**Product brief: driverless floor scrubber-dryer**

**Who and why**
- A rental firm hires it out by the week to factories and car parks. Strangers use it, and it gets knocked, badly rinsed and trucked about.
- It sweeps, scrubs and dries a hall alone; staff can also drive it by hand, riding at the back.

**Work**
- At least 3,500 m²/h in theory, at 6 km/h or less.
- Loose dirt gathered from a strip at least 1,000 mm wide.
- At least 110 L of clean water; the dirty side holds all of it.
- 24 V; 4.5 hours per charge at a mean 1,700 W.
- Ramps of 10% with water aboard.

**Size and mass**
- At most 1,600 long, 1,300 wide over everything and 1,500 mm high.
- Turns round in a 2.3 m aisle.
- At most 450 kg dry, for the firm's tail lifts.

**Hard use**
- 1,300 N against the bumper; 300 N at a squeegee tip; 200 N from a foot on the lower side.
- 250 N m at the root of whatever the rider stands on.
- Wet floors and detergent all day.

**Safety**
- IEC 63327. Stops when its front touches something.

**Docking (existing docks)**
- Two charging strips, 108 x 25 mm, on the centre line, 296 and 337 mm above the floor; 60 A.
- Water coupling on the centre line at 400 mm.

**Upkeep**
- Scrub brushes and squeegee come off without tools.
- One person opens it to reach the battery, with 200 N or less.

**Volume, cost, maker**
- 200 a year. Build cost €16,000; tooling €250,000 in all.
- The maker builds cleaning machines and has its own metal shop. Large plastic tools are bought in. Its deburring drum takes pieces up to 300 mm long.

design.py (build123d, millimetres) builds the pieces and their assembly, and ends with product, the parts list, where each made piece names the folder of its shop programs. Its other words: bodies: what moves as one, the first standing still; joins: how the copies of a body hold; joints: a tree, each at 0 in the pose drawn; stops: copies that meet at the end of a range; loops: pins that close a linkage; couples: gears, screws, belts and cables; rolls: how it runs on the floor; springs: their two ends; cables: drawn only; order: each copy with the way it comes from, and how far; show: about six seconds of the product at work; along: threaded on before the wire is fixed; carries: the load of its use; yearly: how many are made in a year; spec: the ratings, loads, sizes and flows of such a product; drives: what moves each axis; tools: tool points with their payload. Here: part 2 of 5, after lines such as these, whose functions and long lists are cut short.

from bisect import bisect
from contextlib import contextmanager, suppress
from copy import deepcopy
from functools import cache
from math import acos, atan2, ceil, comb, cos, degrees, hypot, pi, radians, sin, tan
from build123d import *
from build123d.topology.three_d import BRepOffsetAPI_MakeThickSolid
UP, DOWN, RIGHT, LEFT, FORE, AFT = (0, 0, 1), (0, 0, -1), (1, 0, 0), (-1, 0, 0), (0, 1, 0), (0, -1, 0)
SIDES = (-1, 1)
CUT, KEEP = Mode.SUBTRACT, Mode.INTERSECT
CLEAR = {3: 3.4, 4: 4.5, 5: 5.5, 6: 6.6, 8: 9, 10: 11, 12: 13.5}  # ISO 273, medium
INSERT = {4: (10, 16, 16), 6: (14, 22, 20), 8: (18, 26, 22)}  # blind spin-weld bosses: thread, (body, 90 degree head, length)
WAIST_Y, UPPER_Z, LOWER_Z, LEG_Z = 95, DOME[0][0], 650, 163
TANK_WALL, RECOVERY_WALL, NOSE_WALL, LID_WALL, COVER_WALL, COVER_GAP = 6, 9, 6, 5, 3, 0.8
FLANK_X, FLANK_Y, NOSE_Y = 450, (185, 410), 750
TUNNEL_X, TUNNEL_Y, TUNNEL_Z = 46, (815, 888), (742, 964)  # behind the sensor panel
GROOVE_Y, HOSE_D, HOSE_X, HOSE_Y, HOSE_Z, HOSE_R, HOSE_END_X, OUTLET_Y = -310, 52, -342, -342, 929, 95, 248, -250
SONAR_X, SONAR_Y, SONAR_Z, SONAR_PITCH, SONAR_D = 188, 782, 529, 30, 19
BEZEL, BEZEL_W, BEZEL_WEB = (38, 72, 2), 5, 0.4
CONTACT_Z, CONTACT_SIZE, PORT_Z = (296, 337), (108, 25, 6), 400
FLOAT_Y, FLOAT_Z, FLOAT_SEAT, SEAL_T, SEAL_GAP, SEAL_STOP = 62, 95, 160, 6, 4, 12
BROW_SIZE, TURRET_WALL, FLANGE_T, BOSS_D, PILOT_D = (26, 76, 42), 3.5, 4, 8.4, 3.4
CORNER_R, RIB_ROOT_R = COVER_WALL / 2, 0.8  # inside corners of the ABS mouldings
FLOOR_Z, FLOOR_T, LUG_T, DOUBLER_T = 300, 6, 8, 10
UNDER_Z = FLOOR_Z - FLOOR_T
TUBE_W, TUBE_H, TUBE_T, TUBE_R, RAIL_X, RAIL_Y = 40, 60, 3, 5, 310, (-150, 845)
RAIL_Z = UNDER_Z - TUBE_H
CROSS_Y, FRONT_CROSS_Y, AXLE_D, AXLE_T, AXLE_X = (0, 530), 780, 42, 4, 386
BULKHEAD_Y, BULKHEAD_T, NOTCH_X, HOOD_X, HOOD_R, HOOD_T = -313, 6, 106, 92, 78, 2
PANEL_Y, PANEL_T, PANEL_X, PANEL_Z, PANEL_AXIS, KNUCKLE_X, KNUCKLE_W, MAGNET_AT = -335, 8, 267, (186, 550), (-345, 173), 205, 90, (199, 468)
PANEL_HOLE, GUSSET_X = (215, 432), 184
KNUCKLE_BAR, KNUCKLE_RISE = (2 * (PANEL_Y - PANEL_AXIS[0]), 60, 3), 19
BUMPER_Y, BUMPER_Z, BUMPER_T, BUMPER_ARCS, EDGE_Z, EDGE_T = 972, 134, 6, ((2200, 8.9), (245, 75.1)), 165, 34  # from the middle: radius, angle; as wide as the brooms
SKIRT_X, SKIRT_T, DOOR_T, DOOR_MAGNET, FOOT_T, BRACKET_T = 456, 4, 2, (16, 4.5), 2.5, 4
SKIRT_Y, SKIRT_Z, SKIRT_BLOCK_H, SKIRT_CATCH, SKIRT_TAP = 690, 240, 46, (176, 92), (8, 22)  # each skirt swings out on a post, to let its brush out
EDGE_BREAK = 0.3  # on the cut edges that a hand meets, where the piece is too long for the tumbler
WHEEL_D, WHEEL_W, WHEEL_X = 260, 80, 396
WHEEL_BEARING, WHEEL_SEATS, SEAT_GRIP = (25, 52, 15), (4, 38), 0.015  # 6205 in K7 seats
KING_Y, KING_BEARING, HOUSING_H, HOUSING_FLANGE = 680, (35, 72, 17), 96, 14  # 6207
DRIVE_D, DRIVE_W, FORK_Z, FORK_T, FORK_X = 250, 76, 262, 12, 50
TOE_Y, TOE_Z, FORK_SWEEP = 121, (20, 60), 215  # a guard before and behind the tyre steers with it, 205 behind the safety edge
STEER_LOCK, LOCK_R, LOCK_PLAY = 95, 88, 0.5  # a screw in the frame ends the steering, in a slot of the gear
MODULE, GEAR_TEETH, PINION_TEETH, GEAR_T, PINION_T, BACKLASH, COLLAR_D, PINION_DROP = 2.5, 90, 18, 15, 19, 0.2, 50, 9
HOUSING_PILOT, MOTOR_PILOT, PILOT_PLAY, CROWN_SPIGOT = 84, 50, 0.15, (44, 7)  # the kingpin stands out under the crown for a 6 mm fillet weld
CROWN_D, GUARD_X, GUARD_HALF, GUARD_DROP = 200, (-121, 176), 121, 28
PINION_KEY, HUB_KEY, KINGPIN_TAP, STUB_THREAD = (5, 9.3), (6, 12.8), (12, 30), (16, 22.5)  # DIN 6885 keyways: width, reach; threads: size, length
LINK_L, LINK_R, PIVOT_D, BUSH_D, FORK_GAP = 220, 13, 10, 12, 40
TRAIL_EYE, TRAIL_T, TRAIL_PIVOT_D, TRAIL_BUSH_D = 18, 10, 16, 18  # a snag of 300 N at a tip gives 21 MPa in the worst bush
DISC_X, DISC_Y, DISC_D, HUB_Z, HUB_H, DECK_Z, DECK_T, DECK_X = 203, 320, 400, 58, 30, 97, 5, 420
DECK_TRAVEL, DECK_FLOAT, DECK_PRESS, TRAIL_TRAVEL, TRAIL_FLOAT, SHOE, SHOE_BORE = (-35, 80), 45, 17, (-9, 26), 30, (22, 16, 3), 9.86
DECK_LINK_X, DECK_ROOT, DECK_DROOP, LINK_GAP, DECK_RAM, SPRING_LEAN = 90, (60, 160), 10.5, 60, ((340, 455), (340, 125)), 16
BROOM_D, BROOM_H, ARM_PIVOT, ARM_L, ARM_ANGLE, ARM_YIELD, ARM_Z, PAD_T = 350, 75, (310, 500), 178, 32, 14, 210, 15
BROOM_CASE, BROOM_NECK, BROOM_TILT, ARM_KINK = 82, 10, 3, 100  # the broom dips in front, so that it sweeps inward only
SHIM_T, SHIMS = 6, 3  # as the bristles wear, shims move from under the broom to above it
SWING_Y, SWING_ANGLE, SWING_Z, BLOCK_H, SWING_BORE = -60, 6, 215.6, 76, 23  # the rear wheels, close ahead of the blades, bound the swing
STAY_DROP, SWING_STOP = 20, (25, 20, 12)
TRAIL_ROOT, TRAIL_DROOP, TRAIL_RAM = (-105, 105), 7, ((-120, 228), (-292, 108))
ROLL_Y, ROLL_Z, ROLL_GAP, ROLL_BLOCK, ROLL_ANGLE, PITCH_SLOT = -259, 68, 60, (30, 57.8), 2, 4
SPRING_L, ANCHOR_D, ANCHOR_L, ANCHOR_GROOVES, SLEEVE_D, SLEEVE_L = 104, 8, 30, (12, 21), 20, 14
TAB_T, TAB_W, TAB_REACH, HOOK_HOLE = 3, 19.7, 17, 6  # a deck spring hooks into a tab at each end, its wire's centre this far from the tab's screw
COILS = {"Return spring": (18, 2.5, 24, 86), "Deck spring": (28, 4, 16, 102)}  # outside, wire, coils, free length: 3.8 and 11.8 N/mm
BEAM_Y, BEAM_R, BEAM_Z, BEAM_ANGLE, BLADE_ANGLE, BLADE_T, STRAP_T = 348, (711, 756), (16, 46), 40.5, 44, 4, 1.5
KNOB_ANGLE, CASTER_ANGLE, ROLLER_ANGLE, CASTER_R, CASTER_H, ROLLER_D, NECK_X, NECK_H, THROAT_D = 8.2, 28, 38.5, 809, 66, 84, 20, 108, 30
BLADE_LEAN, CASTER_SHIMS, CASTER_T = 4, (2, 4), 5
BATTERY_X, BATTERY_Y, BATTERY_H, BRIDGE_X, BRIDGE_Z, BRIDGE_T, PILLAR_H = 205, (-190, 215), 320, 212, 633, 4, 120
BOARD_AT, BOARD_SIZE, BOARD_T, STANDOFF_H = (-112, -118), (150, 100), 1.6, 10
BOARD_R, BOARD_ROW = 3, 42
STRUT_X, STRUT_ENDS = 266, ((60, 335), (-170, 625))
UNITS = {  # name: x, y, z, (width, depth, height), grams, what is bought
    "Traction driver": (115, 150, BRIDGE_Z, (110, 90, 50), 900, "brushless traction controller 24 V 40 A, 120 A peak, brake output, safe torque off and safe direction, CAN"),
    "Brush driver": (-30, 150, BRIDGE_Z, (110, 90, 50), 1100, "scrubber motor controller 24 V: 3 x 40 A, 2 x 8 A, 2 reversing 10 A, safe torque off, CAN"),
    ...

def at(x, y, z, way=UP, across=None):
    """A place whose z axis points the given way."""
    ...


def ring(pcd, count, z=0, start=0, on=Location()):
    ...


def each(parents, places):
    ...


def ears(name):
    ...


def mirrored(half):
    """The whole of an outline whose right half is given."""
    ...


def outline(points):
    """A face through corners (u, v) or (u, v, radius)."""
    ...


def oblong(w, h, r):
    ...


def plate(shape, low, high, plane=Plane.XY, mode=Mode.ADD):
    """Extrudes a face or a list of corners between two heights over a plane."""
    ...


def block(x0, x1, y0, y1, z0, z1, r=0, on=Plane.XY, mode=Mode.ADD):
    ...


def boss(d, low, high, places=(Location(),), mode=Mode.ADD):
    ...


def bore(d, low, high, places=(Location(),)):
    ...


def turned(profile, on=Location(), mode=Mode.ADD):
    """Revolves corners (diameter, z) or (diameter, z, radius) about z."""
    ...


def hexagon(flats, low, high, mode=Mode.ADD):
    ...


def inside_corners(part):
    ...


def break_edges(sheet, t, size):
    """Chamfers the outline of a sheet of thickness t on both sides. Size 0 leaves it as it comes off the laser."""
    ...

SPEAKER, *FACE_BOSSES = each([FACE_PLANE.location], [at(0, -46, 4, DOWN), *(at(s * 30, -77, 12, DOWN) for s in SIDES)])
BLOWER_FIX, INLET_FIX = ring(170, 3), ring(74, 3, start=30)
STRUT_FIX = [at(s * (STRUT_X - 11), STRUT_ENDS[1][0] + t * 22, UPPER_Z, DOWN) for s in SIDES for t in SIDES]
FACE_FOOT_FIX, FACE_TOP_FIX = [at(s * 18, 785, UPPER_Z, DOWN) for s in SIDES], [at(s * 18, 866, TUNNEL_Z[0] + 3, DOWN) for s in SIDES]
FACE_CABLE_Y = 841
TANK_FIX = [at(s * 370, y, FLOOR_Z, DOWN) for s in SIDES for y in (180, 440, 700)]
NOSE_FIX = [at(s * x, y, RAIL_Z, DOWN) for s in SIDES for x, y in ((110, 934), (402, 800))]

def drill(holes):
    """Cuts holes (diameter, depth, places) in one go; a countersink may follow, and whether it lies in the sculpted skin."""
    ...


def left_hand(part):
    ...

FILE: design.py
# ---------------------------------------------------------------- Places on the chassis


def bumper_curve(out=0):
    """Start, middle and end of the bumper's three arcs, from left to right."""
    (bow, a), (corner, b) = BUMPER_ARCS
    centre = Vector((bow - corner) * sin(radians(a)), BUMPER_Y - bow + (bow - corner) * cos(radians(a)))
    right = [centre + Vector(sin(radians(t)), cos(radians(t))) * (corner + out) for t in (a, a + b / 2, a + b)]
    left = [Vector(-p.X, p.Y) for p in right[::-1]]
    return [left, [left[-1], Vector(0, BUMPER_Y + out), right[0]], right]


def bumper_path(out=0):
    return Wire([Edge.make_three_point_arc(*arc) for arc in bumper_curve(out)])


def on_beam(angle, radius, z, way=UP):
    """A place on the squeegee's arc, so many degrees right of its middle; AFT points outward."""
    return Pos(0, BEAM_Y) * Rot(0, 0, angle) * at(0, -radius, z, way)


def link_end(root, droop, way):
    return root[0] + way * LINK_L * cos(radians(droop)), root[1] - LINK_L * sin(radians(droop))


def pivots(point, x=0, sides=(1,)):
    """The lower and the upper pivot of a pair of parallel links."""
    return [at(s * x, point[0], point[1] + rise, (s, 0, 0)) for s in sides for rise in (0, LINK_GAP)]


def between(a, b, x=0):
    """The place at a, a point (y, z), whose z axis points away from b."""
    return at(x, *a, (0, a[0] - b[0], a[1] - b[1]), LEFT)


def span(ends):
    return hypot(ends[0][0] - ends[1][0], ends[0][1] - ends[1][1])


WHEELS = [at(s * WHEEL_X, 0, WHEEL_D / 2, (s, 0, 0)) for s in SIDES]
KING, STEERING_MOTOR = Pos(0, KING_Y, UNDER_Z), Pos(MODULE * (GEAR_TEETH + PINION_TEETH) / 2, KING_Y, FLOOR_Z)
SPIGOT_H, GUARD_FIX = FLOOR_T + DOUBLER_T, [at(x + s * 15, t * 75, 0, DOWN) for s, x in zip(SIDES, GUARD_X) for t in SIDES]
HOUSING_FIX, ENCODER_FIX, STEERING_FIX, GEAR_FIX = ring(122, 4, SPIGOT_H, 45), ring(86, 3, HOUSING_H), ring(96, 4, start=45), ring(90, 4, start=45)
DRIVE, LOCK_SCREW = at(FORK_X + FORK_T, KING_Y, DRIVE_D / 2, RIGHT), Pos(-LOCK_R, 0, SPIGOT_H)
DRIVE_FIX, RIM_FIX = ring(146, 4, start=45), ring(70, 5, on=at(0, 0, -86, DOWN))
DISCS, DISC_MOTOR_FIX, BRUSH_FIX = [Pos(s * DISC_X, DISC_Y, DECK_Z) for s in SIDES], ring(146, 4, start=45), ring(76, 3, start=60, on=at(0, 0, 0, DOWN))
DECK_END, TRAIL_END = link_end(DECK_ROOT, DECK_DROOP, 1), link_end(TRAIL_ROOT, TRAIL_DROOP, -1)
NOZZLES = [Pos(s * 120, 400, DECK_Z) for s in SIDES]
CURTAINS, CURTAIN_FIX = [at(s * DECK_X, DISC_Y, 60, (s, 0, 0), (0, s, 0)) for s in SIDES], [Pos(u, 0) for u in (-100, 0, 100)]
ARMS = [Pos(s * ARM_PIVOT[0], ARM_PIVOT[1], ARM_Z) * Rot(0, 0, -s * ARM_ANGLE) for s in SIDES]
BROOM_MOTOR_FIX, ARM_TAIL, ARM_SLOT = ring(70, 4, start=45), Pos(0, -70), 42
ARM_SEAT = Pos(0, ARM_KINK, LUG_T / 2) * Rot(-BROOM_TILT, 0, 0) * Pos(0, ARM_L - ARM_KINK, -LUG_T / 2)
BROOM_MOTORS = {s: arm * ARM_SEAT * Rot(0, 0, 90 * s) for s, arm in zip(SIDES, ARMS)}
ARM_STOPS = [arm * Rot(0, 0, s * ARM_YIELD / 2) * Pos(0, -ARM_SLOT) for s, arm in zip(SIDES, ARMS)]
ARM_ANCHORS = [arm * ARM_TAIL * Pos(-s * (SPRING_L + ANCHOR_D), 0) for s, arm in zip(SIDES, ARMS)]
CHEEK_X = FORK_GAP / 2 + LUG_T
SPRING_FOOT = DECK_RAM[0][0] + (SPRING_L + 2 * TAB_REACH) * sin(radians(SPRING_LEAN)), DECK_RAM[0][1] - (SPRING_L + 2 * TAB_REACH) * cos(radians(SPRING_LEAN))
SWING_STOPS = [Pos(0, SWING_Y) * Rot(0, 0, s * SWING_ANGLE) * at(s * (CHEEK_X + SWING_STOP[0] / 2), -42, UNDER_Z, DOWN) for s in SIDES]
STAY_FIX = [at(s * 22, 31, RAIL_Z - STAY_DROP, DOWN) for s in SIDES]
CHEEK_ANCHOR = (-120, UNDER_Z - ANCHOR_GROOVES[1])
SWING_ANCHORS = [at(s * (CHEEK_X + ANCHOR_L + SPRING_L + ANCHOR_D / 2), CHEEK_ANCHOR[0], UNDER_Z, DOWN) for s in SIDES]
BEAM_MID = sum(BEAM_R) / 2
KNOBS, ROLLERS = ([on_beam(s * angle, BEAM_MID, BEAM_Z[1]) for s in SIDES] for angle in (KNOB_ANGLE, ROLLER_ANGLE))
CASTER_FEET, CASTER_FIX, CASTER_STEM = [on_beam(s * CASTER_ANGLE, BEAM_MID, BEAM_Z[1]) for s in SIDES], [Pos(s * 11, 4) for s in SIDES], Pos(0, BEAM_MID - CASTER_R, BLADE_LEAN + CASTER_H + CASTER_SHIMS[-1] - BEAM_Z[1])
NECK, NECK_FIX = on_beam(0, BEAM_MID, BEAM_Z[1]), [Pos(s * 60, 2) for s in SIDES]
STRAP_Z, FRONT_STRAP_ANGLES, BLADE_NOTCHES = sum(BEAM_Z) / 2, (-36, -18, 0, 18, 36), range(-30, 31, 6)
# The rear blade hangs on pegs. Its strap is screwed on at the right; the latch, on the beam at the left, hooks the free end and draws it round the arc.
STRAP_ANCHOR, STRAP_HOOK, STRAP_END, LATCH_ANGLE, LATCH_FIX, PEG_ANGLES = 39.7, -34, -35, -39, [Pos(s * 8, 0) for s in SIDES], range(-30, 31, 12)
LATCH_ANGLES = [LATCH_ANGLE + degrees(p.position.X / BEAM_R[1]) for p in LATCH_FIX]
LATCH, REAR_STRAP_FIX, *PEGS = [on_beam(a, BEAM_R[1], STRAP_Z, AFT) for a in (LATCH_ANGLE, STRAP_ANCHOR, *PEG_ANGLES)]
FRONT_STRAP_FIX = [on_beam(a, BEAM_R[0], STRAP_Z, FORE) for a in FRONT_STRAP_ANGLES]
SKIRT_POSTS = [Pos(s * (SKIRT_X - FORK_GAP / 2), SKIRT_Y, UNDER_Z) for s in SIDES]
EDGE_END = bumper_curve(EDGE_T)[2][2] - Vector(SKIRT_POSTS[1].position.X, SKIRT_Y)
SKIRT_OPEN = round(degrees(atan2(EDGE_END.Y, EDGE_END.X) + acos((FORK_GAP / 2 + SKIRT_T + 0.05) / EDGE_END.length)), 2)  # against the end of the safety edge
BATTERY_FIX = [Pos(s * 115, y, FLOOR_Z) for s in SIDES for y in (BATTERY_Y[0] - 12, BATTERY_Y[1] + 12)]
BRIDGE_FIX = [Pos(s * (BRIDGE_X + 18), y, FLOOR_Z) for s in SIDES for y in (-120, 170)]
PILLARS = [Pos(s * 193, y, BRIDGE_Z) for s in SIDES for y in (BATTERY_Y[0] + 10, BATTERY_Y[1] - 10)]
BOARD, BOARD_FIX = Pos(*BOARD_AT, BRIDGE_Z), [Pos(s * (BOARD_SIZE[0] / 2 - 5), t * (BOARD_SIZE[1] / 2 - 5)) for s in SIDES for t in SIDES] + [Pos(0, 0)]
EDGE_LEAD, *EDGE_FIX = [at(p.X, p.Y, EDGE_Z, (bumper_path() % t).cross(Vector(UP))) for t in (0.33, 0.05, 0.28, 0.5, 0.72, 0.95) for p in [bumper_path() @ t]]
MAGNETS = [at(s * MAGNET_AT[0], PANEL_Y + PANEL_T, MAGNET_AT[1], AFT) for s in SIDES]
CHARGE_SOCKET, SOCKET_FIX = at(232, BULKHEAD_Y - BULKHEAD_T, 405, AFT, UP), [Pos(s * 26, 0) for s in SIDES]  # behind the rear panel
CABLE_HOLES = [Pos(s * x, y, FLOOR_Z) for s in SIDES for x, y in ((235, 700), (100, 402))] + [Pos(-254, -259, FLOOR_Z)]
HOSE_HOLES = [Pos(x, -262, FLOOR_Z) for x in (55, 138)]  # suction, exhaust


def unit_fix(z):
    return [Pos(*unit[:3]) * ear for name, unit in UNITS.items() if unit[2] == z for ear in ears(name)]


# ---------------------------------------------------------------- Features of sheet and turned pieces


def folded(path, t, low, high, plane, radius=None):
    """Bent sheet along the corners (u, v) or (u, v, inner radius) of its middle line."""
    points, banks = [Vector(p[:2]) for p in path], ([], [])
    ways = [(b - a).normalized() for a, b in zip(points, points[1:])]
    for corner, point, a, b in zip(path, points, [ways[0], *ways], [*ways, ways[-1]]):
        mitre, turn = Vector(UP).cross(a + b) * (t / 2 / (1 + a.dot(b))), a.cross(b).Z
        inner = corner[2] if len(corner) == 3 else radius or t
        for side, bank in zip(SIDES, banks):
            spot = tuple(point + mitre * side)[:2]
            bank.append((*spot, inner + t * (side * turn < 0)) if abs(turn) > 1e-6 else spot)
    plate(banks[0] + banks[1][::-1], low, high, plane)


def lug(corners, holes, t=LUG_T, slots=()):
    """A flat piece that stands along the robot: corners (y, z), holes (diameter, y, z)."""
    with BuildPart() as part:
        plate(corners, 0, t, Plane.YZ)
        for slot in slots:
            plate(slot, 0, t, Plane.YZ, CUT)
        for d, y, z in holes:
            bore(d, 0, t, [at(0, y, z, RIGHT)])
    return part.part


def float_slot(ram, travel):
    """The slot for a shoe of an actuator's upper pin, in line with the actuator."""
    (top, foot), (length, width, corner) = map(Vector, ram), SHOE
    way = (top - foot).normalized()
    return Pos(top + way * travel / 2) * Rot(0, 0, degrees(atan2(way.Y, way.X))) * oblong(length + travel + 0.1, width + 0.4, corner - 1)


def pivot_holes(point, thread=8):
    return [(thread, point[0], point[1] + rise) for rise in (0, LINK_GAP)]


def tap_blind(thread, depth, places):
    drilled, pitch = {4: (3.3, 0.7), 5: (4.2, 0.8), 6: (5, 1), 8: (6.8, 1.25), 12: (10.2, 1.75)}[thread]
    floor = -depth - 2 * pitch
    for place in places:
        turned([(0, 1), (thread, 1), (thread, -depth), (drilled, -depth), (drilled, floor), (0, floor - 0.3 * drilled)], place, CUT)


def key_slot(width, reach, length):
    block(0, reach, -width / 2, width / 2, 0, length, mode=CUT)


def spindle(profile):
    """Revolves a turned piece: its outside and its bore as corners (diameter, z), both rising."""
    outside, inside = profile
    turned(outside + (inside[::-1] or [(0, outside[-1][1]), (0, outside[0][1])]))


def turned_piece(profile):
    with BuildPart() as part:
        spindle(profile)
    return part.part


def teeth(count):
    """Involute outline, 20 degrees, with a tooth on the x axis."""
    pitch = MODULE * count / 2
    base, root, tip = pitch * cos(radians(20)), pitch - 1.25 * MODULE, pitch + MODULE
    unrolled = lambda r: tan(acos(base / r)) - acos(base / r)
    half = lambda r: (pi * MODULE / 2 - BACKLASH) / (2 * pitch) + unrolled(pitch) - unrolled(max(r, base))
    start = max(base, root)
    spot = lambda r, side, k: Vector(r, 0).rotate(Axis.Z, degrees(side * half(r)) + 360 * k / count)
    edges = []
    for k in range(count):
        for s in SIDES:
            edges.append(Edge.make_spline([spot(start + (tip - start) * (n / 4) ** 2, s, k) for n in range(5)]))
            edges += [Edge.make_line(spot(root, s, k), spot(base, s, k))] if root < base else []
        edges += [Edge.make_three_point_arc(spot(tip, -1, k), spot(tip, 0, k), spot(tip, 1, k)), Edge.make_three_point_arc(spot(root, 1, k), spot(root, 0, k + 0.5), spot(root, -1, k + 1))]
    return Face(Wire.combine(edges, 1e-6)[0])


def arc_band(inner, outer, low, high, start, end):
    revolve(Pos(0, BEAM_Y) * Rot(0, 0, start - 90) * (Plane.XZ * outline([(inner, low), (outer, low), (outer, high), (inner, high)])), Axis((0, BEAM_Y, 0), UP), end - start)


# ---------------------------------------------------------------- Frame, MIG welded


def make_floor_plate():
    with BuildPart() as floor:
        plate(mirrored([(280, BULKHEAD_Y), (280, RAIL_Y[0], 5), (340, RAIL_Y[0], 5), (340, 150, 10), (448, 150, 10), (448, 742, 10), (372, 742, 10), (345, 830, 20), (280, 874, 20)]), UNDER_Z, FLOOR_Z)
        block(-FORK_GAP / 2, FORK_GAP / 2, DECK_RAM[0][0] - 62, DECK_RAM[0][0] + 30, UNDER_Z, FLOOR_Z, 8, mode=CUT)
        holes = [
            (146, DISCS),
            (HOUSING_PILOT + PILOT_PLAY, [KING]),
            (MOTOR_PILOT + PILOT_PLAY, [STEERING_MOTOR]),
            (CLEAR[12], [KING * LOCK_SCREW]),
            (12.3, SKIRT_POSTS),
            (26.3, [Pos(0, SWING_Y)]),
            (70, HOSE_HOLES),
            (32, CABLE_HOLES),
            (CLEAR[8], TANK_FIX + each([KING], HOUSING_FIX) + BATTERY_FIX),
            (6, each([STEERING_MOTOR], STEERING_FIX) + each([KING], GUARD_FIX) + SWING_ANCHORS + BRIDGE_FIX),
            (4, unit_fix(FLOOR_Z)),
        ]
        for d, places in holes:
            bore(d, UNDER_Z, FLOOR_Z, [Pos(p.position.X, p.position.Y) for p in places])
    return floor.part


def box_tube(length):
    with BuildPart() as tube:
        plate(oblong(TUBE_W, TUBE_H, TUBE_R), -length / 2, length / 2, Plane.YZ)
        plate(oblong(TUBE_W - 2 * TUBE_T, TUBE_H - 2 * TUBE_T, TUBE_R - TUBE_T), -length / 2, length / 2, Plane.YZ, CUT)
    return tube.part


def make_rail():
    return box_tube(RAIL_Y[1] - RAIL_Y[0])


def make_cross_tube():
    return box_tube(2 * RAIL_X - TUBE_W)


def make_axle_tube():
    with BuildPart() as tube:
        boss(AXLE_D, -AXLE_X, AXLE_X, [at(0, 0, 0, RIGHT)])
        bore(AXLE_D - 2 * AXLE_T, -AXLE_X, AXLE_X, [at(0, 0, 0, RIGHT)])
    return tube.part


def make_axle_hanger():
    return lug([(-75, UNDER_Z - 14), (-34, 94, 30), (34, 94, 30), (75, UNDER_Z - 14)], [(AXLE_D + 0.4, 0, WHEEL_D / 2)])


STUB = [(31.5, -70), (33.5, -69), (33.5, AXLE_X - WHEEL_X), (40, AXLE_X - WHEEL_X), (40, -3), (32, 1), (32, WHEEL_SEATS[0]), (25, WHEEL_SEATS[0]), (25, 51.5), (23, 52.5), (16, 52.5), (16, 77), (14, 78)], []


def make_stub_axle():
    return turned_piece(STUB)


def make_deck_lug():
    y, z = DECK_ROOT
    return lug([(y - 30, UNDER_Z), (y - 18, z - 18, 14), (y + 18, z - 18, 14), (y + 45, UNDER_Z)], pivot_holes(DECK_ROOT))


def make_ram_tower():
    y, z = DECK_RAM[0]
    top = z + DECK_FLOAT + 18
    return lug([(y - 55, FLOOR_Z), (y + 62, FLOOR_Z), (y + 17, top, 14), (y - 17, top, 14)], [(6, *SPRING_FOOT)], slots=[float_slot(DECK_RAM, DECK_FLOAT)])


def make_strut_lug():
    y, z = STRUT_ENDS[0]
    return lug([(y - 25, FLOOR_Z), (y + 35, FLOOR_Z), (y + 13, z + 15, 12), (y - 13, z + 15, 12)], [(8, y, z)])


POST_END = RAIL_Z - STAY_DROP - LUG_T - 2 - UNDER_Z
POST = [(18, POST_END), (19.95, POST_END + 1), (19.95, 0), (26, 0), (26, FLOOR_T - 1), (24, FLOOR_T)], []


def make_swing_post():
    return turned_piece(POST)


def make_swing_pad():
    with BuildPart() as pad:
        block(-38, 38, -14, 45, RAIL_Z - STAY_DROP, RAIL_Z, 6)
        bore(8, -STAY_DROP, 0, STAY_FIX)
    return pad.part


def make_swing_stay():
    """Ties the post's lower end to the cross tube."""
    with BuildPart() as stay:
        plate(mirrored([(17, SWING_Y - 19, 15), (17, -36, 10), (38, -10, 10), (38, 45, 6)]), RAIL_Z - STAY_DROP - LUG_T, RAIL_Z - STAY_DROP)
        bore(20, 0, RAIL_Z, [Pos(0, SWING_Y)])
        bore(CLEAR[8], 0, LUG_T, STAY_FIX)
    return stay.part


def make_swing_stop():
    with BuildPart() as limit:
        plate(oblong(*SWING_STOP[:2], 3), 0, SWING_STOP[2])
    return limit.part


def make_steering_doubler():
    with BuildPart() as doubler:
        block(-115, 88, -80, 78, FLOOR_T, SPIGOT_H, 15)
        bore(HOUSING_PILOT + 1, 0, SPIGOT_H)
        bore(12, -DOUBLER_T, 0, [LOCK_SCREW])
        bore(8, -DOUBLER_T, 0, HOUSING_FIX)
    return doubler.part


def make_bulkhead(edge=EDGE_BREAK):
    with BuildPart() as bulkhead:
        plate(mirrored([(NOTCH_X, UNDER_Z - 2, 4), (NOTCH_X, 160, 6), (278, 160, 6), (278, 500, 12), (165, 500, 12), (165, 330, 25)]), -BULKHEAD_Y, BULKHEAD_T - BULKHEAD_Y, Plane.XZ)
        break_edges(bulkhead, BULKHEAD_T, edge)
        bore(37, -BULKHEAD_T, 0, [CHARGE_SOCKET])
        bore(4, -BULKHEAD_T, 0, each([CHARGE_SOCKET], SOCKET_FIX))
    return bulkhead.part


def make_bulkhead_gusset():
    """Takes the weight of a driver on the open rear panel to the cross tube."""
    front = CROSS_Y[0] - TUBE_W / 2
    return lug([(BULKHEAD_Y, UNDER_Z), (BULKHEAD_Y, 165), (BULKHEAD_Y + 20, 165, 20), (BULKHEAD_Y + 110, RAIL_Z + 6, 60), (front, RAIL_Z + 6), (front, UNDER_Z)], [])


def make_panel_lug():
    (y, z), face = PANEL_AXIS, BULKHEAD_Y - BULKHEAD_T
    ledge = z + PANEL_Y - y  # the open panel lies on it
    return lug([(face, z - 12), (face, ledge), (y - 34, ledge, 2), (y - 34, z - 2, 4), (y - 12, z - 12, 10)], [(PIVOT_D + 0.3, y, z)])


HOOD = [(BULKHEAD_Y - BULKHEAD_T, FLOOR_Z - 1), (-391, FLOOR_Z - 1, HOOD_R), (-410, 228)]


def make_hood():
    with BuildPart() as hood:
        folded(HOOD, HOOD_T, -HOOD_X, HOOD_X, Plane.YZ)
    return hood.part


def make_hood_cheek():
    (y0, z0), (y1, _, r), (y2, z2) = HOOD
    return lug([(y0, z0 - 1.1), (y1 + 0.9, z0 - 1.1, r), (y2 + 1.2, z2), (-360, z2 - 6, 30), (-335, 190, 8), (y0, 190)], [], HOOD_T)


def make_bumper_plate():
    (left, *_), _, (*_, right) = bumper_curve()
    with BuildSketch() as shape:
        add(Face(Wire([*bumper_path().edges(), Edge.make_line(right, left)])))
        add(outline(mirrored([(500, 700), (500, 770), (270, 770, 20), (212, 880, 20)])), mode=CUT)
    with BuildPart() as shelf:
        plate(shape.face(), RAIL_Z - BUMPER_T, RAIL_Z)
        bore(CLEAR[6], 0, BUMPER_T, NOSE_FIX)
    return shelf.part


def along_bumper(corners):
    """Sweeps a section of corners (out, z) round the bumper."""
    path = bumper_path()
    sweep(Plane(path @ 0, x_dir=Vector(UP).cross(path % 0), z_dir=path % 0) * outline(corners), path)


def make_bumper_bar():
    with BuildPart() as bar:
        along_bumper([(-BUMPER_T, BUMPER_Z), (0, BUMPER_Z), (0, RAIL_Z - BUMPER_T), (-BUMPER_T, RAIL_Z - BUMPER_T)])
        bore(CLEAR[6], -1, BUMPER_T + 1, [EDGE_LEAD, *EDGE_FIX])
    return bar.part


SKIRT_POST_END = SKIRT_Z - 1.53 - UNDER_Z
SKIRT_POST = [(18, SKIRT_POST_END), (19.95, SKIRT_POST_END + 1), (19.95, -6), (24, -6), (24, 0), (12, 0), (12, FLOOR_T - 2), (10, FLOOR_T - 1)], []


def make_skirt_post():
    with BuildPart() as post:
        spindle(SKIRT_POST)
        tap_blind(*SKIRT_TAP, [at(0, 0, SKIRT_POST_END, DOWN)])
    return post.part


def pivot_block(depth, length, d):
    with BuildPart() as part:
        block(-FORK_GAP / 2, FORK_GAP / 2, -depth / 2, depth / 2, 0, length)
        bore(d, 0, length)
    return part.part


def make_skirt_block():
    return pivot_block(FORK_GAP, SKIRT_BLOCK_H, SWING_BORE)


def make_skirt_stop():
    y, z = SKIRT_CATCH
    return lug([(y - 16, UNDER_Z), (y - 20, z - 20, 16), (y + 20, z - 20, 16), (y + 44, UNDER_Z)], [(CLEAR[6], y, z)])


def make_right_skirt(edge=EDGE_BREAK):
    top, stub, tab = UNDER_Z - 2, SKIRT_Y + 18, SKIRT_Y + 54
    with BuildPart() as skirt:
        plate([(30, top), (30, 130), (150, 130), (165, 18, 10), (408, 22, 10), (404, 130, 25), (594, 157, 60), (stub, 160, 10), (stub, 238, 4), (tab, 238, 4), (tab, top, 4)], SKIRT_X, SKIRT_X + SKIRT_T, Plane.YZ)
        bore(WHEEL_D + 36, 0, 100, WHEELS[1:])
        break_edges(skirt, SKIRT_T, edge)
    return skirt.part


def make_left_skirt(edge=EDGE_BREAK):
    return left_hand(make_right_skirt(edge))


def make_side_door(edge=EDGE_BREAK):
    x, z = -FLANK_X - DOOR_MAGNET[1] - DOOR_T / 2, LOWER_Z + DOOR_T / 2
    with BuildPart() as door:
        folded([(-412, z), (x, z), (x, 400)], DOOR_T, -750, 0, Plane.XZ)
        plate([(316, 660), (316, 560, 200), (385, 404, 30), (746, 408, 6), (746, 645, 4), (702, 645, 2), (702, 660)], -470, -400, Plane.YZ, KEEP)
        bore(40, -5, 5, [at(x, 690, 396, LEFT)])  # finger notch
        break_edges(door, DOOR_T, edge)
    return door.part


def make_rear_panel(edge=EDGE_BREAK):
    low, high = PANEL_Z
    with BuildPart() as panel:
        plate(mirrored([(NOTCH_X, 314, 24), (NOTCH_X, low, 4), (PANEL_X, low, 4), (PANEL_X, high, 40), (125, high, 30), (70, high - 30, 120)]), -PANEL_Y - PANEL_T, -PANEL_Y, Plane.XZ)
        break_edges(panel, PANEL_T, edge)
        bore(CLEAR[6], 0, PANEL_T, MAGNETS)
        bore(6, -PANEL_T, 0, [at(s * PANEL_HOLE[0], PANEL_Y, PANEL_HOLE[1], AFT) for s in SIDES])
    return panel.part


def make_panel_knuckle():
    with BuildPart() as knuckle:
        plate(Pos(0, KNUCKLE_RISE) * oblong(*KNUCKLE_BAR), -KNUCKLE_W / 2, KNUCKLE_W / 2, Plane.YZ)
        bore(PIVOT_D + 0.2, -KNUCKLE_W / 2, KNUCKLE_W / 2, [at(0, 0, 0, RIGHT)])
    return knuckle.part


def pin_profile(grip):
    """A headed pin with the groove of an E-clip, DIN 6799 size 8."""
    d, groove = PIVOT_D - 0.05, -grip - 0.3
    return [(d - 2, groove - 5), (d, groove - 4), (d, groove - 1.05), (8, groove - 1.05), (8, groove), (d, groove), (d, 0), (15, 0), (15, 2.5), (14, 3)], []


LONG_GRIP = KNUCKLE_W + 1 + 2 * LUG_T
RAM_PIN, LONG_PIN = pin_profile(2 * CHEEK_X), pin_profile(LONG_GRIP)


def make_ram_pin():
    return turned_piece(RAM_PIN)


def make_long_pin():
    return turned_piece(LONG_PIN)


SPRING_PIN_L = 2 * (CHEEK_X + SLEEVE_L)
SPRING_PIN = [(PIVOT_D - 0.65, 0), (PIVOT_D - 0.05, 1), (PIVOT_D - 0.05, SPRING_PIN_L - 1), (PIVOT_D - 0.65, SPRING_PIN_L)], []


def make_spring_pin():
    with BuildPart() as shaft:
        spindle(SPRING_PIN)
        tap_blind(6, 16, [at(0, 0, 0, DOWN), Pos(0, 0, SPRING_PIN_L)])
    return shaft.part


# ---------------------------------------------------------------- Running gear

WHEEL_SPACER = [[(d, WHEEL_SEATS[0] + WHEEL_BEARING[2]), (d, WHEEL_SEATS[1])] for d in (32, 25.3)]
KINGPIN_SPACER = [[(d, KING_BEARING[2]), (d, HOUSING_H - KING_BEARING[2])] for d in (44, 35.3)]
KING_SEAT = KING_BEARING[1] - SEAT_GRIP
HOUSING = (
    [(HOUSING_PILOT - 2, 0), (HOUSING_PILOT, 1), (HOUSING_PILOT, SPIGOT_H), (142, SPIGOT_H), (142, SPIGOT_H + HOUSING_FLANGE), (100, SPIGOT_H + HOUSING_FLANGE), (100, HOUSING_H - 1), (98, HOUSING_H)],
    [(74, 0), (KING_SEAT, 1), (KING_SEAT, KING_BEARING[2]), (64, KING_BEARING[2]), (64, HOUSING_H - KING_BEARING[2]), (KING_SEAT, HOUSING_H - KING_BEARING[2]), (KING_SEAT, HOUSING_H - 1), (74, HOUSING_H)],
)
GEAR_SEAT = FORK_Z + FORK_T - UNDER_Z
KINGPIN_FOOT = [(CROWN_SPIGOT[0] - 2 * lead, GEAR_SEAT - FORK_T - CROWN_SPIGOT[1] + 1 - lead) for lead in (1, 0)]
KINGPIN = [*KINGPIN_FOOT, (CROWN_SPIGOT[0], GEAR_SEAT), (COLLAR_D - 0.05, GEAR_SEAT), (COLLAR_D - 0.05, -4.5), (COLLAR_D - 1, -4), (44, -4), (44, 0), (35, 0), (35, HOUSING_H - 1.5), (33, HOUSING_H - 0.5)], []
PINION = [(MODULE * (PINION_TEETH + 2), 0), (MODULE * (PINION_TEETH + 2), PINION_T)], [(14, 0), (14, PINION_T - 0.5), (15, PINION_T)]


def make_wheel_spacer():
    return turned_piece(WHEEL_SPACER)


def make_kingpin_spacer():
    return turned_piece(KINGPIN_SPACER)


def make_steering_housing():
    with BuildPart() as housing:
        spindle(HOUSING)
        bore(CLEAR[8], 0, HOUSING_FLANGE, HOUSING_FIX)
        tap_blind(4, 12, ENCODER_FIX)
    return housing.part


def make_kingpin():
    with BuildPart() as pin:
        spindle(KINGPIN)
        tap_blind(*KINGPIN_TAP, [Pos(0, 0, KINGPIN[0][-1][1])])
    return pin.part


def make_fork_crown():
    with BuildPart() as crown:
        boss(CROWN_D, 0, FORK_T)
        bore(CROWN_SPIGOT[0] + 0.3, 0, FORK_T)
        bore(CLEAR[8], 0, FORK_T, GEAR_FIX)
    return crown.part


def make_fork_leg():
    top, low, high = (z - DRIVE_D / 2 for z in (FORK_Z, *TOE_Z))
    return lug(mirrored([(66, top), (86, 60, 60), (86, -30, 40), (TOE_Y, high), (TOE_Y, low)]), [(100.5, 0, 0), *((10, p.position.X, p.position.Y) for p in DRIVE_FIX)], FORK_T)


def make_toe_guard():
    with BuildPart() as guard:
        plate([(FORK_X, TOE_Z[0]), (FORK_X, TOE_Z[1]), (-FORK_X, TOE_Z[1], 10), (-FORK_X, TOE_Z[0], 10)], -LUG_T / 2, LUG_T / 2, Plane.XZ)
    return guard.part


def lock_slot():
    reach = STEER_LOCK - degrees((LOCK_PLAY - 0.05) / LOCK_R)
    with BuildSketch() as slot:
        SlotArc(Edge.make_circle(LOCK_R, start_angle=180 - reach, end_angle=180 + reach), 12 + 2 * LOCK_PLAY)
    return slot.face()


def make_steering_gear():
    with BuildPart() as gear:
        plate(teeth(GEAR_TEETH), 0, GEAR_T)
        bore(COLLAR_D, 0, GEAR_T)
        plate(lock_slot(), 0, GEAR_T, mode=CUT)
        bore(8, 0, GEAR_T, GEAR_FIX)
    return gear.part


def make_steering_pinion():
    with BuildPart() as pinion:
        plate(teeth(PINION_TEETH), 0, PINION_T)
        turned([(0, 0), *PINION[1], (0, PINION_T)], mode=CUT)
        key_slot(*PINION_KEY, PINION_T)
    return pinion.part


def make_gear_guard(edge=EDGE_BREAK):
    """A tray round the fork's crown that shuts gear and pinion in. Unscrewed, it drops far enough to grease them."""
    (left, right), half, floor, foot = GUARD_X, GUARD_HALF, DOOR_T / 2 - GUARD_DROP, -DOOR_T / 2
    with BuildPart() as guard:
        with BuildPart() as tray:
            folded([(left - 25, foot), (left, foot), (left, floor), (right, floor), (right, foot), (right + 25, foot)], DOOR_T, 4 - half, half - 4, Plane.XZ)
            break_edges(tray, DOOR_T, edge)
        with BuildPart() as walls:
            folded([(-half, -2), (-half, floor), (half, floor), (half, -2)], DOOR_T, left + 4, right - 4, Plane.YZ)
            break_edges(walls, DOOR_T, edge)
        bore(CROWN_D + 8, -GUARD_DROP, 0)
        bore(11, -GUARD_DROP, 0, [Pos(STEERING_MOTOR.position.X, 0)])  # for the pinion's screw
        bore(CLEAR[6], 0, DOOR_T, GUARD_FIX)
    return guard.part


# ---------------------------------------------------------------- Scrub deck and brooms

HUB = [(98, 0), (100, 1), (100, 12), (44, 12), (44, HUB_H - 1), (42, HUB_H)], [(20, 0), (20, HUB_H - 0.5), (21, HUB_H)]


def make_link():
    with BuildPart() as link:
        with BuildSketch():
            with Locations((LINK_L / 2, 0)):
                SlotCenterToCenter(LINK_L, 2 * LINK_R)
        extrude(amount=LUG_T)
        bore(BUSH_D, 0, LUG_T, [Pos(0, 0), Pos(LINK_L, 0)])
    return link.part

def make_trail_link():
    eyes = [Pos(0, 0), Pos(LINK_L, 0)]
    with BuildPart() as link:
        block(0, LINK_L, -LINK_R, LINK_R, 0, TRAIL_T)
        boss(2 * TRAIL_EYE, 0, TRAIL_T, eyes)
        fillet([e for e in link.edges().filter_by(Axis.Z) if abs(abs(e.center().Y) - LINK_R) < 0.1], 8)
        bore(TRAIL_BUSH_D, 0, TRAIL_T, eyes)
    return link.part


def make_float_shoe():
    with BuildPart() as shoe:
        plate(oblong(*SHOE), 0, LUG_T)
        bore(SHOE_BORE, 0, LUG_T)  # tight on the pin, which the actuator's eye turns on
    return shoe.part


def make_spring_tab():
    seat = TAB_REACH + COILS["Deck spring"][1] / 2 + 0.1
    with BuildPart() as tab:
        block(-10, seat + 4, -TAB_W / 2, TAB_W / 2, 0, TAB_T, 2)
        bore(6.4, 0, TAB_T)
        bore(HOOK_HOLE, 0, TAB_T, [Pos(seat - HOOK_HOLE / 2, 0)])
    return tab.part


def make_deck_plate(edge=EDGE_BREAK):
    x, z = DECK_X - DECK_T / 2, DECK_Z - DECK_T / 2
    with BuildPart() as deck:
        folded([(-x, 48), (-x, z), (x, z), (x, 48)], DECK_T, -DISC_Y - 220, 220 - DISC_Y, Plane.XZ)
        plate(Pos(0, DISC_Y) * outline(mirrored([(300, -212, 60), (398, -125), (430, -125), (430, 125), (398, 125), (300, 212, 60)])), 0, DECK_Z, mode=KEEP)
        for s in SIDES:  # the lower links dip in here as the deck rises
            plate(Pos(s * (DECK_LINK_X + 1.5 * LUG_T + 1), DISC_Y - 212) * oblong(LUG_T + 8, 256, 6), 0, DECK_Z, mode=CUT)
        bore(2 * FORK_SWEEP, 0, DECK_Z, [Pos(0, KING_Y)])
        break_edges(deck, DECK_T, edge)
        bore(60.5, -DECK_T, 0, DISCS)
        bore(CLEAR[8], -DECK_T, 0, each(DISCS, DISC_MOTOR_FIX))
        bore(12, -DECK_T, 0, NOZZLES)
        bore(5, -DECK_T, 0, each(CURTAINS, CURTAIN_FIX))
    return deck.part


def make_deck_upright():
    y, z = DECK_END
    return lug([(y - 35, DECK_Z), (y + 60, DECK_Z), (y + 15, z + LINK_GAP + 16, 12), (y - 15, z + LINK_GAP + 16, 12)], pivot_holes(DECK_END))


def make_deck_eye():
    y, z = DECK_RAM[1]
    return lug([(y - 90, DECK_Z), (y + 90, DECK_Z), (y + 90, DECK_Z + 10), (y, z + 22, 30), (y - 90, DECK_Z + 10)], [(PIVOT_D + 0.3, y, z)])


def make_brush_hub():
    with BuildPart() as hub:
        spindle(HUB)
        key_slot(*HUB_KEY, HUB_H)
        bore(8, -12, 0, BRUSH_FIX)
    return hub.part


def make_deck_curtain():
    with BuildPart() as curtain:
        block(-125, 125, -58, 16, 0, BLADE_T, 6)
        bore(CLEAR[5], 0, BLADE_T, CURTAIN_FIX)
    return curtain.part


def make_curtain_strap():
    with BuildPart() as strap:
        block(-122, 122, -12, 12, 0, STRAP_T, 4)
        bore(CLEAR[5], 0, STRAP_T, CURTAIN_FIX)
    return strap.part


def make_broom_pad():
    pivot, stop, anchor = (tuple(p.position)[:2] for p in (ARMS[1], ARM_STOPS[1], ARM_ANCHORS[1]))
    with BuildPart() as pad:
        plate([(pivot[0] + 16, pivot[1] + 24, 8), (anchor[0] - 14, anchor[1] + 14, 8), (anchor[0] - 14, anchor[1] - 14, 8), (stop[0] - 20, stop[1] - 18, 8), (pivot[0] + 16, stop[1] - 18, 8)], -PAD_T / 2, PAD_T / 2)
        bore(8, -PAD_T, PAD_T, [Pos(*pivot), Pos(*stop)])
        bore(6, -PAD_T, PAD_T, [Pos(*anchor)])
    return pad.part


def make_broom_arm():
    with BuildSketch() as slot:
        SlotArc(Edge.make_circle(ARM_SLOT, start_angle=270 - ARM_YIELD / 2 + 0.25, end_angle=270 + ARM_YIELD / 2 - 0.25), PIVOT_D + 0.4)
    with BuildPart() as arm:
        folded([(-90, LUG_T / 2), (ARM_KINK, LUG_T / 2), tuple((ARM_SEAT * Pos(0, 36, LUG_T / 2)).position)[1:]], LUG_T, -40, 40, Plane.YZ, radius=12)
        plate(mirrored([(20, -84, 12), (36, ARM_KINK - 50, 40), (36, 2 * ARM_L)]), -20, 20, mode=KEEP)
        fillet(arm.faces().sort_by(Axis.Y)[-1].edges().sort_by(SortBy.LENGTH)[:2], 10)
        plate(slot.face(), 0, LUG_T, mode=CUT)
        bore(BUSH_D, 0, LUG_T)
        bore(6, 0, LUG_T, [ARM_TAIL])
        bore(CLEAR[6], 0, LUG_T, each([ARM_SEAT], BROOM_MOTOR_FIX))
    return arm.part


def make_broom_shim():
    with BuildPart() as shim:
        boss(100, 0, SHIM_T)
        bore(44, 0, SHIM_T)
        bore(CLEAR[8], -SHIM_T, 0, BRUSH_FIX)
    return shim.part


# ---------------------------------------------------------------- Squeegee

ROLLER = [(22, 0), (22, 6), (ROLLER_D - 6, 6), (ROLLER_D, 9), (ROLLER_D, 26.5), (ROLLER_D - 6, 29.5)], [(PIVOT_D + 0.2, 0), (PIVOT_D + 0.2, 29.5)]


def make_swing_block():
    return pivot_block(FORK_GAP, BLOCK_H, SWING_BORE)


def make_swing_cheek():
    (y, z), (pin_y, pin_z), top = TRAIL_ROOT, TRAIL_RAM[0], SWING_Z + BLOCK_H - 1
    return lug([(SWING_Y + 10, top), (y - 28, top, 5), (pin_y - 26, pin_z, 30), (y - 17, z - 17, 12), (y + 17, z - 17, 12), (SWING_Y + 10, SWING_Z, 30)], [*pivot_holes(TRAIL_ROOT, 12), (6, *CHEEK_ANCHOR)], slots=[float_slot(TRAIL_RAM, TRAIL_FLOAT)])


def make_carrier_plate():
    x, y, _ = KNOBS[1].position
    tongue = CHEEK_X - 2  # the lower links dip beside it as the squeegee rises
    with BuildPart() as carrier:
        plate(mirrored([(76, -345, 6), (76, y - 20, 5), (x - 4.5, y - 20, 2), (x - 4.5, y + 4.5, 4), (x + 4.5, y + 4.5, 4), (x + 4.5, y - 20, 2), (x + 32, y - 20, 14), (x + 32, -335, 20), (tongue, -258, 20), (tongue, ROLL_Y + ROLL_GAP / 2 + TRAIL_T + 6, 6)]), BEAM_Z[1], BEAM_Z[1] + DECK_T)
    return carrier.part


def make_carrier_upright():
    """Its lower edge ends the beam's roll."""
    (y, z), foot, front = TRAIL_END, BEAM_Z[1] + DECK_T + round(CHEEK_X * sin(radians(ROLL_ANGLE)), 1), ROLL_Y + ROLL_BLOCK[1] / 2
    with BuildSketch() as slot:
        with Locations((y, z + LINK_GAP)):
            SlotCenterToCenter(PITCH_SLOT, 12.3)
    top = z + LINK_GAP + TRAIL_EYE
    corners = [(y - TRAIL_EYE, foot), (front, foot), (front, ROLL_Z + 20, 8), (y + 48, z + 42, 14), (y + 14, top, 14), (y - TRAIL_EYE, top, 14)]
    return lug(corners, [(12, y, z), (PIVOT_D + 0.3, *TRAIL_RAM[1])], slots=[slot.face()])


def make_roll_block():
    return pivot_block(*ROLL_BLOCK, TRAIL_BUSH_D)


def make_roll_lug():
    with BuildPart() as roll:
        plate(mirrored([(16, BEAM_Z[1] + DECK_T - ROLL_Z), (16, 16, 12)]), -TRAIL_T / 2, TRAIL_T / 2, Plane.XZ)
        bore(TRAIL_PIVOT_D, -TRAIL_T, TRAIL_T, [at(0, 0, 0, FORE)])
    return roll.part


def make_squeegee_beam():
    with BuildPart() as beam:
        arc_band(*BEAM_R, *BEAM_Z, -BEAM_ANGLE, BEAM_ANGLE)
        bore(THROAT_D, -31, 0, [NECK * Pos(NECK_X, 0)])
        bore(8, -31, 0, KNOBS + ROLLERS)
        tap_blind(6, 18, each([NECK], NECK_FIX) + each(CASTER_FEET, CASTER_FIX))
        tap_blind(5, 13, [REAR_STRAP_FIX, *each([LATCH], LATCH_FIX), *PEGS, *FRONT_STRAP_FIX])
    return beam.part


STRIPS = {  # inner radius, thickness, lower edge, end angles, hole angles, notch angles
    "Rear blade": (BEAM_R[1], BLADE_T, 0, (-BLADE_ANGLE, BLADE_ANGLE), (*LATCH_ANGLES, *PEG_ANGLES, STRAP_ANCHOR), ()),
    "Rear strap": (BEAM_R[1] + BLADE_T, STRAP_T, BEAM_Z[0], (STRAP_END, BEAM_ANGLE), (STRAP_HOOK, STRAP_ANCHOR), ()),
    "Front blade": (BEAM_R[0] - BLADE_T, BLADE_T, 0, (-BEAM_ANGLE, BEAM_ANGLE), FRONT_STRAP_ANGLES, BLADE_NOTCHES),
    "Front strap": (BEAM_R[0] - BLADE_T - STRAP_T, STRAP_T, BEAM_Z[0], (-BEAM_ANGLE, BEAM_ANGLE), FRONT_STRAP_ANGLES, ()),
}
NOTCH = (6, 10)


def strip(name, edge=0):
    radius, t, low, ends, screws, notches = STRIPS[name]
    with BuildPart() as part:
        arc_band(radius, radius + t, low, BEAM_Z[1], *ends)
        break_edges(part, t, edge)
        bore(CLEAR[5], -1, t + 1, [on_beam(a, radius, STRAP_Z, AFT) for a in screws])
        for a in notches:
            block(-NOTCH[0] / 2, NOTCH[0] / 2, -t - 1, 1, 0, NOTCH[1], on=on_beam(a, radius, 0), mode=CUT)
    return part.part


def make_rear_blade():
    return strip("Rear blade")


def make_rear_strap():
    return strip("Rear strap", EDGE_BREAK)


def make_front_blade():
    return strip("Front blade")


def make_front_strap():
    return strip("Front strap", EDGE_BREAK)


def neck_form(w):
    with BuildPart() as form:
        extrude(Pos(0, 1) * oblong(100 - 2 * w, 46 - 2 * w, 18 - w), 44 - w, dir=UP, taper=1)
        fillet(form.faces().sort_by(Axis.Z)[-1].edges(), 5 - w)
        turned([(0, 30), (39.6 - 2 * w, 30), (38 - 2 * w, NECK_H), (0, NECK_H)], Pos(NECK_X, 1))  # spigot for a 38 mm hose
    return form.part


def make_suction_neck():
    with BuildPart() as neck:
        extrude(Pos(0, 1) * oblong(142, 41, 16), FLANGE_T, dir=UP, taper=1)
        add(neck_form(0))
        add(neck_form(COVER_WALL), mode=CUT)
        bore(CLEAR[6], 0, FLANGE_T, NECK_FIX)
    return neck.part


def make_tip_roller():
    return turned_piece(ROLLER)


def make_caster_bracket():
    _, reach, rise = CASTER_STEM.position
    with BuildPart() as bracket:
        folded([(y, z + CASTER_T / 2) for y, z in ((18, 0), (-22, 0), (-22 - rise, rise), (reach - 15, rise))], CASTER_T, -30, 30, Plane.YZ)
        fillet(bracket.edges().filter_by(Axis.Z).group_by(Axis.Y)[0], 18)
        bore(CLEAR[6], 0, CASTER_T, CASTER_FIX)
        bore(CLEAR[10], 0, CASTER_T, [CASTER_STEM])
    return bracket.part


# ---------------------------------------------------------------- Inside the body


def make_battery_bridge(edge=EDGE_BREAK):
    x, top, foot = BRIDGE_X - BRIDGE_T / 2, BRIDGE_Z - BRIDGE_T / 2, FLOOR_Z + BRIDGE_T / 2
    with BuildPart() as bridge:
        folded([(-x - 32, foot), (-x, foot), (-x, top), (x, top), (x, foot), (x + 32, foot)], BRIDGE_T, -BATTERY_Y[1], -BATTERY_Y[0], Plane.XZ)
        block(BATTERY_Y[0] + 60, BATTERY_Y[1] - 60, FLOOR_Z + 60, BRIDGE_Z - 60, -250, 250, 30, Plane.YZ, CUT)
        break_edges(bridge, BRIDGE_T, edge)
        bore(CLEAR[6], 0, BRIDGE_T, BRIDGE_FIX)
        bore(4, -BRIDGE_T, 0, unit_fix(BRIDGE_Z) + PILLARS)
        bore(3, -BRIDGE_T, 0, each([BOARD], BOARD_FIX))
    return bridge.part


def make_drip_cover(edge=EDGE_BREAK):
    z = BRIDGE_Z + PILLAR_H + 0.75
    with BuildPart() as cover:
        folded([(-BRIDGE_X, z - 30), (-BRIDGE_X, z), (BRIDGE_X, z), (BRIDGE_X, z - 30)], 1.5, -BATTERY_Y[1] - 5, 5 - BATTERY_Y[0], Plane.XZ)
        break_edges(cover, 1.5, edge)
        bore(CLEAR[4], 0, PILLAR_H + 2, PILLARS)
    return cover.part


def make_control_board():
    with BuildPart() as board:
        plate(oblong(*BOARD_SIZE, BOARD_R), 0, BOARD_T)
        bore(3.2, 0, BOARD_T, BOARD_FIX)
    return board.part


def make_strut_bracket():
    drop, inset = STRUT_ENDS[1][1] - UPPER_Z, STRUT_FIX[-1].position.X - STRUT_X
    with BuildPart() as bracket:
        folded([(inset - 11, -DECK_T / 2), (DECK_T / 2, -DECK_T / 2), (DECK_T / 2, drop - 14)], DECK_T, -34, 34, Plane.XZ)
        plate(mirrored([(34, 1), (34, -14), (13, drop - 14, 8)]), -50, 10, Plane.YZ, KEEP)
        bore(CLEAR[6], -DECK_T, 0, [Pos(inset, p.position.Y - STRUT_ENDS[1][0]) for p in STRUT_FIX[2:]])
        bore(8.2, 0, DECK_T, [at(0, 0, drop, RIGHT)])
    return bracket.part


def make_sensor_foot():
    z, (_, y, top) = FACE_TOP_FIX[0].position.Z + FOOT_T / 2, FACE_BOSSES[0].position
    with BuildPart() as foot:
        folded([(854, z), (y - FOOT_T / 2, z), (y - FOOT_T / 2, top + 8)], FOOT_T, -37, 37, Plane.YZ)
        bore(5.4, -FOOT_T, 0, FACE_TOP_FIX)  # for M4 clinch nuts
        bore(CLEAR[4], 0, FOOT_T, FACE_BOSSES)
    return foot.part


def make_sensor_bracket():
    foot, top, y = UPPER_Z - BRACKET_T / 2, FACE_TOP_FIX[0].position.Z - BRACKET_T / 2, TUNNEL_Y[0] + 4
    with BuildPart() as bracket:
        folded([(772, foot), (y, foot), (y, top), (878, top)], BRACKET_T, -35, 35, Plane.YZ)
        bore(CLEAR[6], 0, BRACKET_T, FACE_FOOT_FIX)
        bore(CLEAR[4], 0, BRACKET_T, FACE_TOP_FIX)
        bore(20, -BRACKET_T, BRACKET_T, [Pos(0, FACE_CABLE_Y, top)])
    return bracket.part


BASKET, BASKET_SEAT = (-32, 68, -32, 88, 60), 132  # about the inlet pipe: x, y, depth to above its outlets; its seat over the tank's underside
FLANGE_Z = SEAL_GAP + FLANGE_T
INLET_BORE, VACUUM_BORE = [(0, -193), (29, -193), (34, 46)], [(41.4, -120), (44, FLANGE_Z)]


def seal_stops(places):
    """The screws clamp through bosses that bear on the inserts, so the foam is squeezed by a third."""
    for place in places:
        turned([(0, 0), (SEAL_STOP - 0.2, 0), (SEAL_STOP, SEAL_GAP), (0, SEAL_GAP)], place)
    bore(CLEAR[6], 0, FLANGE_Z, places)


def inlet_blank():
    with BuildPart() as pipe:
        spigot = (38, 46), (38.8, FLANGE_Z)  # for a 38 mm hose
        turned([*INLET_BORE, *spigot, (92, FLANGE_Z), (91.8, SEAL_GAP), (41, SEAL_GAP), (38.2, -BASKET_SEAT), (35.2, -BASKET_SEAT), (33.9, -196, 3), (0, -196)])
        seal_stops(INLET_FIX)
    return pipe.part


def inlet_holes():
    return [(24, 40, [at(0, 18, -174, FORE)])]


def make_inlet_pipe():
    with BuildPart() as pipe:
        add(inlet_blank())
        drill(inlet_holes())
    return pipe.part


def make_vacuum_pipe():
    with BuildPart() as pipe:
        turned([*VACUUM_BORE, (190, FLANGE_Z), (189.8, SEAL_GAP), (49.64, SEAL_GAP), (47.16, -120)])
        seal_stops(BLOWER_FIX)
    return pipe.part


def gasket(outer, inner, t, screws=()):
    with BuildPart() as part:
        boss(outer, 0, t)
        bore(inner, 0, t)
        if screws:
            bore(SEAL_STOP + 1, 0, t, screws)
    return part.part


def make_inlet_gasket():
    return gasket(98, 44, SEAL_T, INLET_FIX)


def make_vacuum_gasket():
    return gasket(194, 51, SEAL_T, BLOWER_FIX)


def make_debris_basket():
    x0, x1, y0, y1, depth = BASKET
    with BuildPart() as basket:
        folded([(x0, depth), (x0, 0.5), (x1, 0.5), (x1, depth)], 1, 2.5 - y1, -2.5 - y0, Plane.XZ)
        folded([(y0, depth), (y0, 0.5), (y1, 0.5), (y1, depth)], 1, x0 + 2.5, x1 - 2.5, Plane.YZ)
        bore(36.2, 0, 1)
        bore(6, 0, 1, [Pos(x, y) for x in range(x0 + 10, x1 - 9, 10) for y in range(y0 + 10, y1 - 9, 10) if hypot(x, y) > 27])
    return basket.part


# ---------------------------------------------------------------- Small fittings outside

CLIP_AXIS, SPINNER, DISH_Z = at(0, -14, GROOVE_Y - HOSE_Y, RIGHT), Pos(57.5, 0, 40), 32


def make_charging_contact():
    with BuildPart() as contact:
        plate(oblong(*CONTACT_SIZE[:2], 4), 0, CONTACT_SIZE[2])
    return contact.part


def make_sonar_bezel():
    w, h, t = BEZEL
    with BuildPart() as bezel:
        plate(oblong(w, h, 14), 0, t)
        plate(oblong(w - 2 * BEZEL_W, h - 2 * BEZEL_W, 14 - BEZEL_W), BEZEL_WEB, t, mode=CUT)
        bore(SONAR_D + 0.1, 0, t, [Pos(0, s * SONAR_PITCH / 2) for s in SIDES])
    return bezel.part


def coil(name):
    outer, wire, *_ = COILS[name]
    return gasket(outer, outer - 2 * wire, SPRING_L)


def make_return_spring():
    return coil("Return spring")


def make_deck_spring():
    return coil("Deck spring")


def make_hose_clip():
    with BuildPart() as clip:
        boss(HOSE_D + 7, -9, 9, [CLIP_AXIS])
        block(-9, 9, -26, 9, 0, 12)
        bore(HOSE_D, -9, 9, [CLIP_AXIS])
        plate([(-20, 10), (20, 10), (30, 40), (-30, 40)], -9, 9, CLIP_AXIS, CUT)
        bore(12, 3, 22)
        bore(9.3, 0, 3)  # for the sleeve that the screw clamps
    return clip.part


def dish_profile(w):
    return [(136 - 2 * w, 26), (135.4 - 2 * w, 40 - w, 4 - w), (98 + 1.2 * w, 40 - w, 4 - w), (90 + 1.2 * w, DISH_Z - w, 5 + w), (0, DISH_Z - w)]


def make_hand_wheel():
    with BuildPart() as rib:
        plate(mirrored([(0.7, 8), (1, 38)]), 0, 70, Plane.YZ)
        plate([(6, 10), (17, 10), (65.5, 26.5), (65.5, 37.8), (50, 37.8), (45.3, 31.2), (6, 31.2)], -2, 2, Plane.XZ, KEEP)
    with BuildPart() as wheel:
        turned([(0, 26), *dish_profile(0)])
        turned([(0, 26), *dish_profile(COVER_WALL)], mode=CUT)
        turned([(33.4, 8), (36, 8), (36.5, 30), (32.9, 30)])  # hub skirt
        turned([(0, 8), (15, 8), (15.5, 30), (0, 30)])
        fillet(inside_corners(wheel.part), CORNER_R)
        add([place * rib.part for place in ring(0, 6, start=30)])  # ribs
        turned([(0, -11), (10.1, -11), (10.4, -2), (0, -2)], SPINNER)
        fillet(inside_corners(wheel.part).filter_by(lambda e: e.bounding_box().max.Z > DISH_Z - COVER_WALL - 2), RIB_ROOT_R)
        with BuildPart(mode=CUT):  # for a 10 mm shaft with a flat
            turned([(0, 8), (10.5, 8), (10.1, 28), (0, 28)])
            plate([(4.25, 8), (6, 8), (6, 28), (4.05, 28)], -6, 6, Plane.XZ, CUT)
        bore(CLEAR[4], 28, DISH_Z)
        bore(4.2, -12, 0, [SPINNER])
    return wheel.part


# ---------------------------------------------------------------- Bought parts, drawn to their outside sizes

HEADS = {"ISO4762": {3: (5.5, 3), 4: (7, 4), 5: (8.5, 5), 6: (10, 6), 8: (13, 8), 10: (16, 10), 12: (18, 12)}, "ISO7380": {4: (7.6, 2.2), 5: (9.5, 2.75), 6: (10.5, 3.3), 8: (14, 4.4)}, "TAPPING": {4.2: (8, 3.4)}}


def round_part(*profile):
    with BuildPart() as part:
        turned(list(profile))
    return part.part


def sleeve(inner, outer, low, high):
    return round_part((inner, low), (outer, low), (outer, high), (inner, high))


def make_screw(standard, d, length):
    head, high = HEADS[standard][d]
    crown = [(head, 0.9 * high), (0.9 * head, high)] if standard == "ISO4762" else [(head, 0.2 * high), (0.82 * head, 0.65 * high), (0.5 * head, high)]
    with BuildPart() as screw:
        turned([(0, -length), (d - 1, -length), (d, 0.5 - length), (d, 0), (head, 0), *crown, (0, high)])
        hexagon(0.4 * head, 0.45 * high, high, CUT)
    return screw.part


def make_shoulder_screw(d, shoulder):
    thread, length, head, high = {10: (8, 13, 16, 7), 16: (12, 18, 24, 11)}[d]  # ISO 7379
    with BuildPart() as screw:
        turned([(0, -shoulder - length), (thread, -shoulder - length), (thread, -shoulder), (d - 0.04, -shoulder), (d - 0.04, 0), (head, 0), (head, 0.9 * high), (head - 0.2 * high, high), (0, high)])
        hexagon(d / 2, high - 0.4 * d, high, CUT)
    return screw.part


def make_nut(d, flats, high, collar=0, flange=0):
    with BuildPart() as nut:
        hexagon(flats, 0, high)
        if flange:
            boss(flange, 0, 0.2 * high)
        if collar:
            turned([(0, high), (0.94 * flats, high), (0.8 * flats, collar), (0, collar)])
        bore(d, 0, high + collar)
    return nut.part


def make_insert(thread):
    body, head, length = INSERT[thread]
    return round_part((thread, 0), (head, 0), (body, (body - head) / 2), (body, 1 - length), (body - 2, -length), (0, -length), (0, 3 - length), (thread, 3 - length))


def barb(d, behind):
    """The catch of a snap-in fitting, this far behind its flange."""
    return (d, -behind - 3), (d + 0.8, -behind), (d, -behind)


def make_grommet(d, t=FLOOR_T):
    return round_part((d - 4, -t - 2), (d + 2, -t - 2), (d + 4, -t), (d, -t), (d, 0), (d + 6, 0), (d + 4, 2), (d - 4, 2))


def make_tank_elbow():
    spigot = [at(0, 0, 28, FORE)]
    with BuildPart() as elbow:
        turned([(0, -12), (22, -12), *barb(22, TANK_WALL + 0.3), (22, 0), (32, 0), (32, 4), (18, 4), (18, 38, 3), (0, 38)])
        boss(13.5, 0, 30, spigot)
        bore(11, -12, 34)
        bore(10, 0, 30, spigot)
    return elbow.part
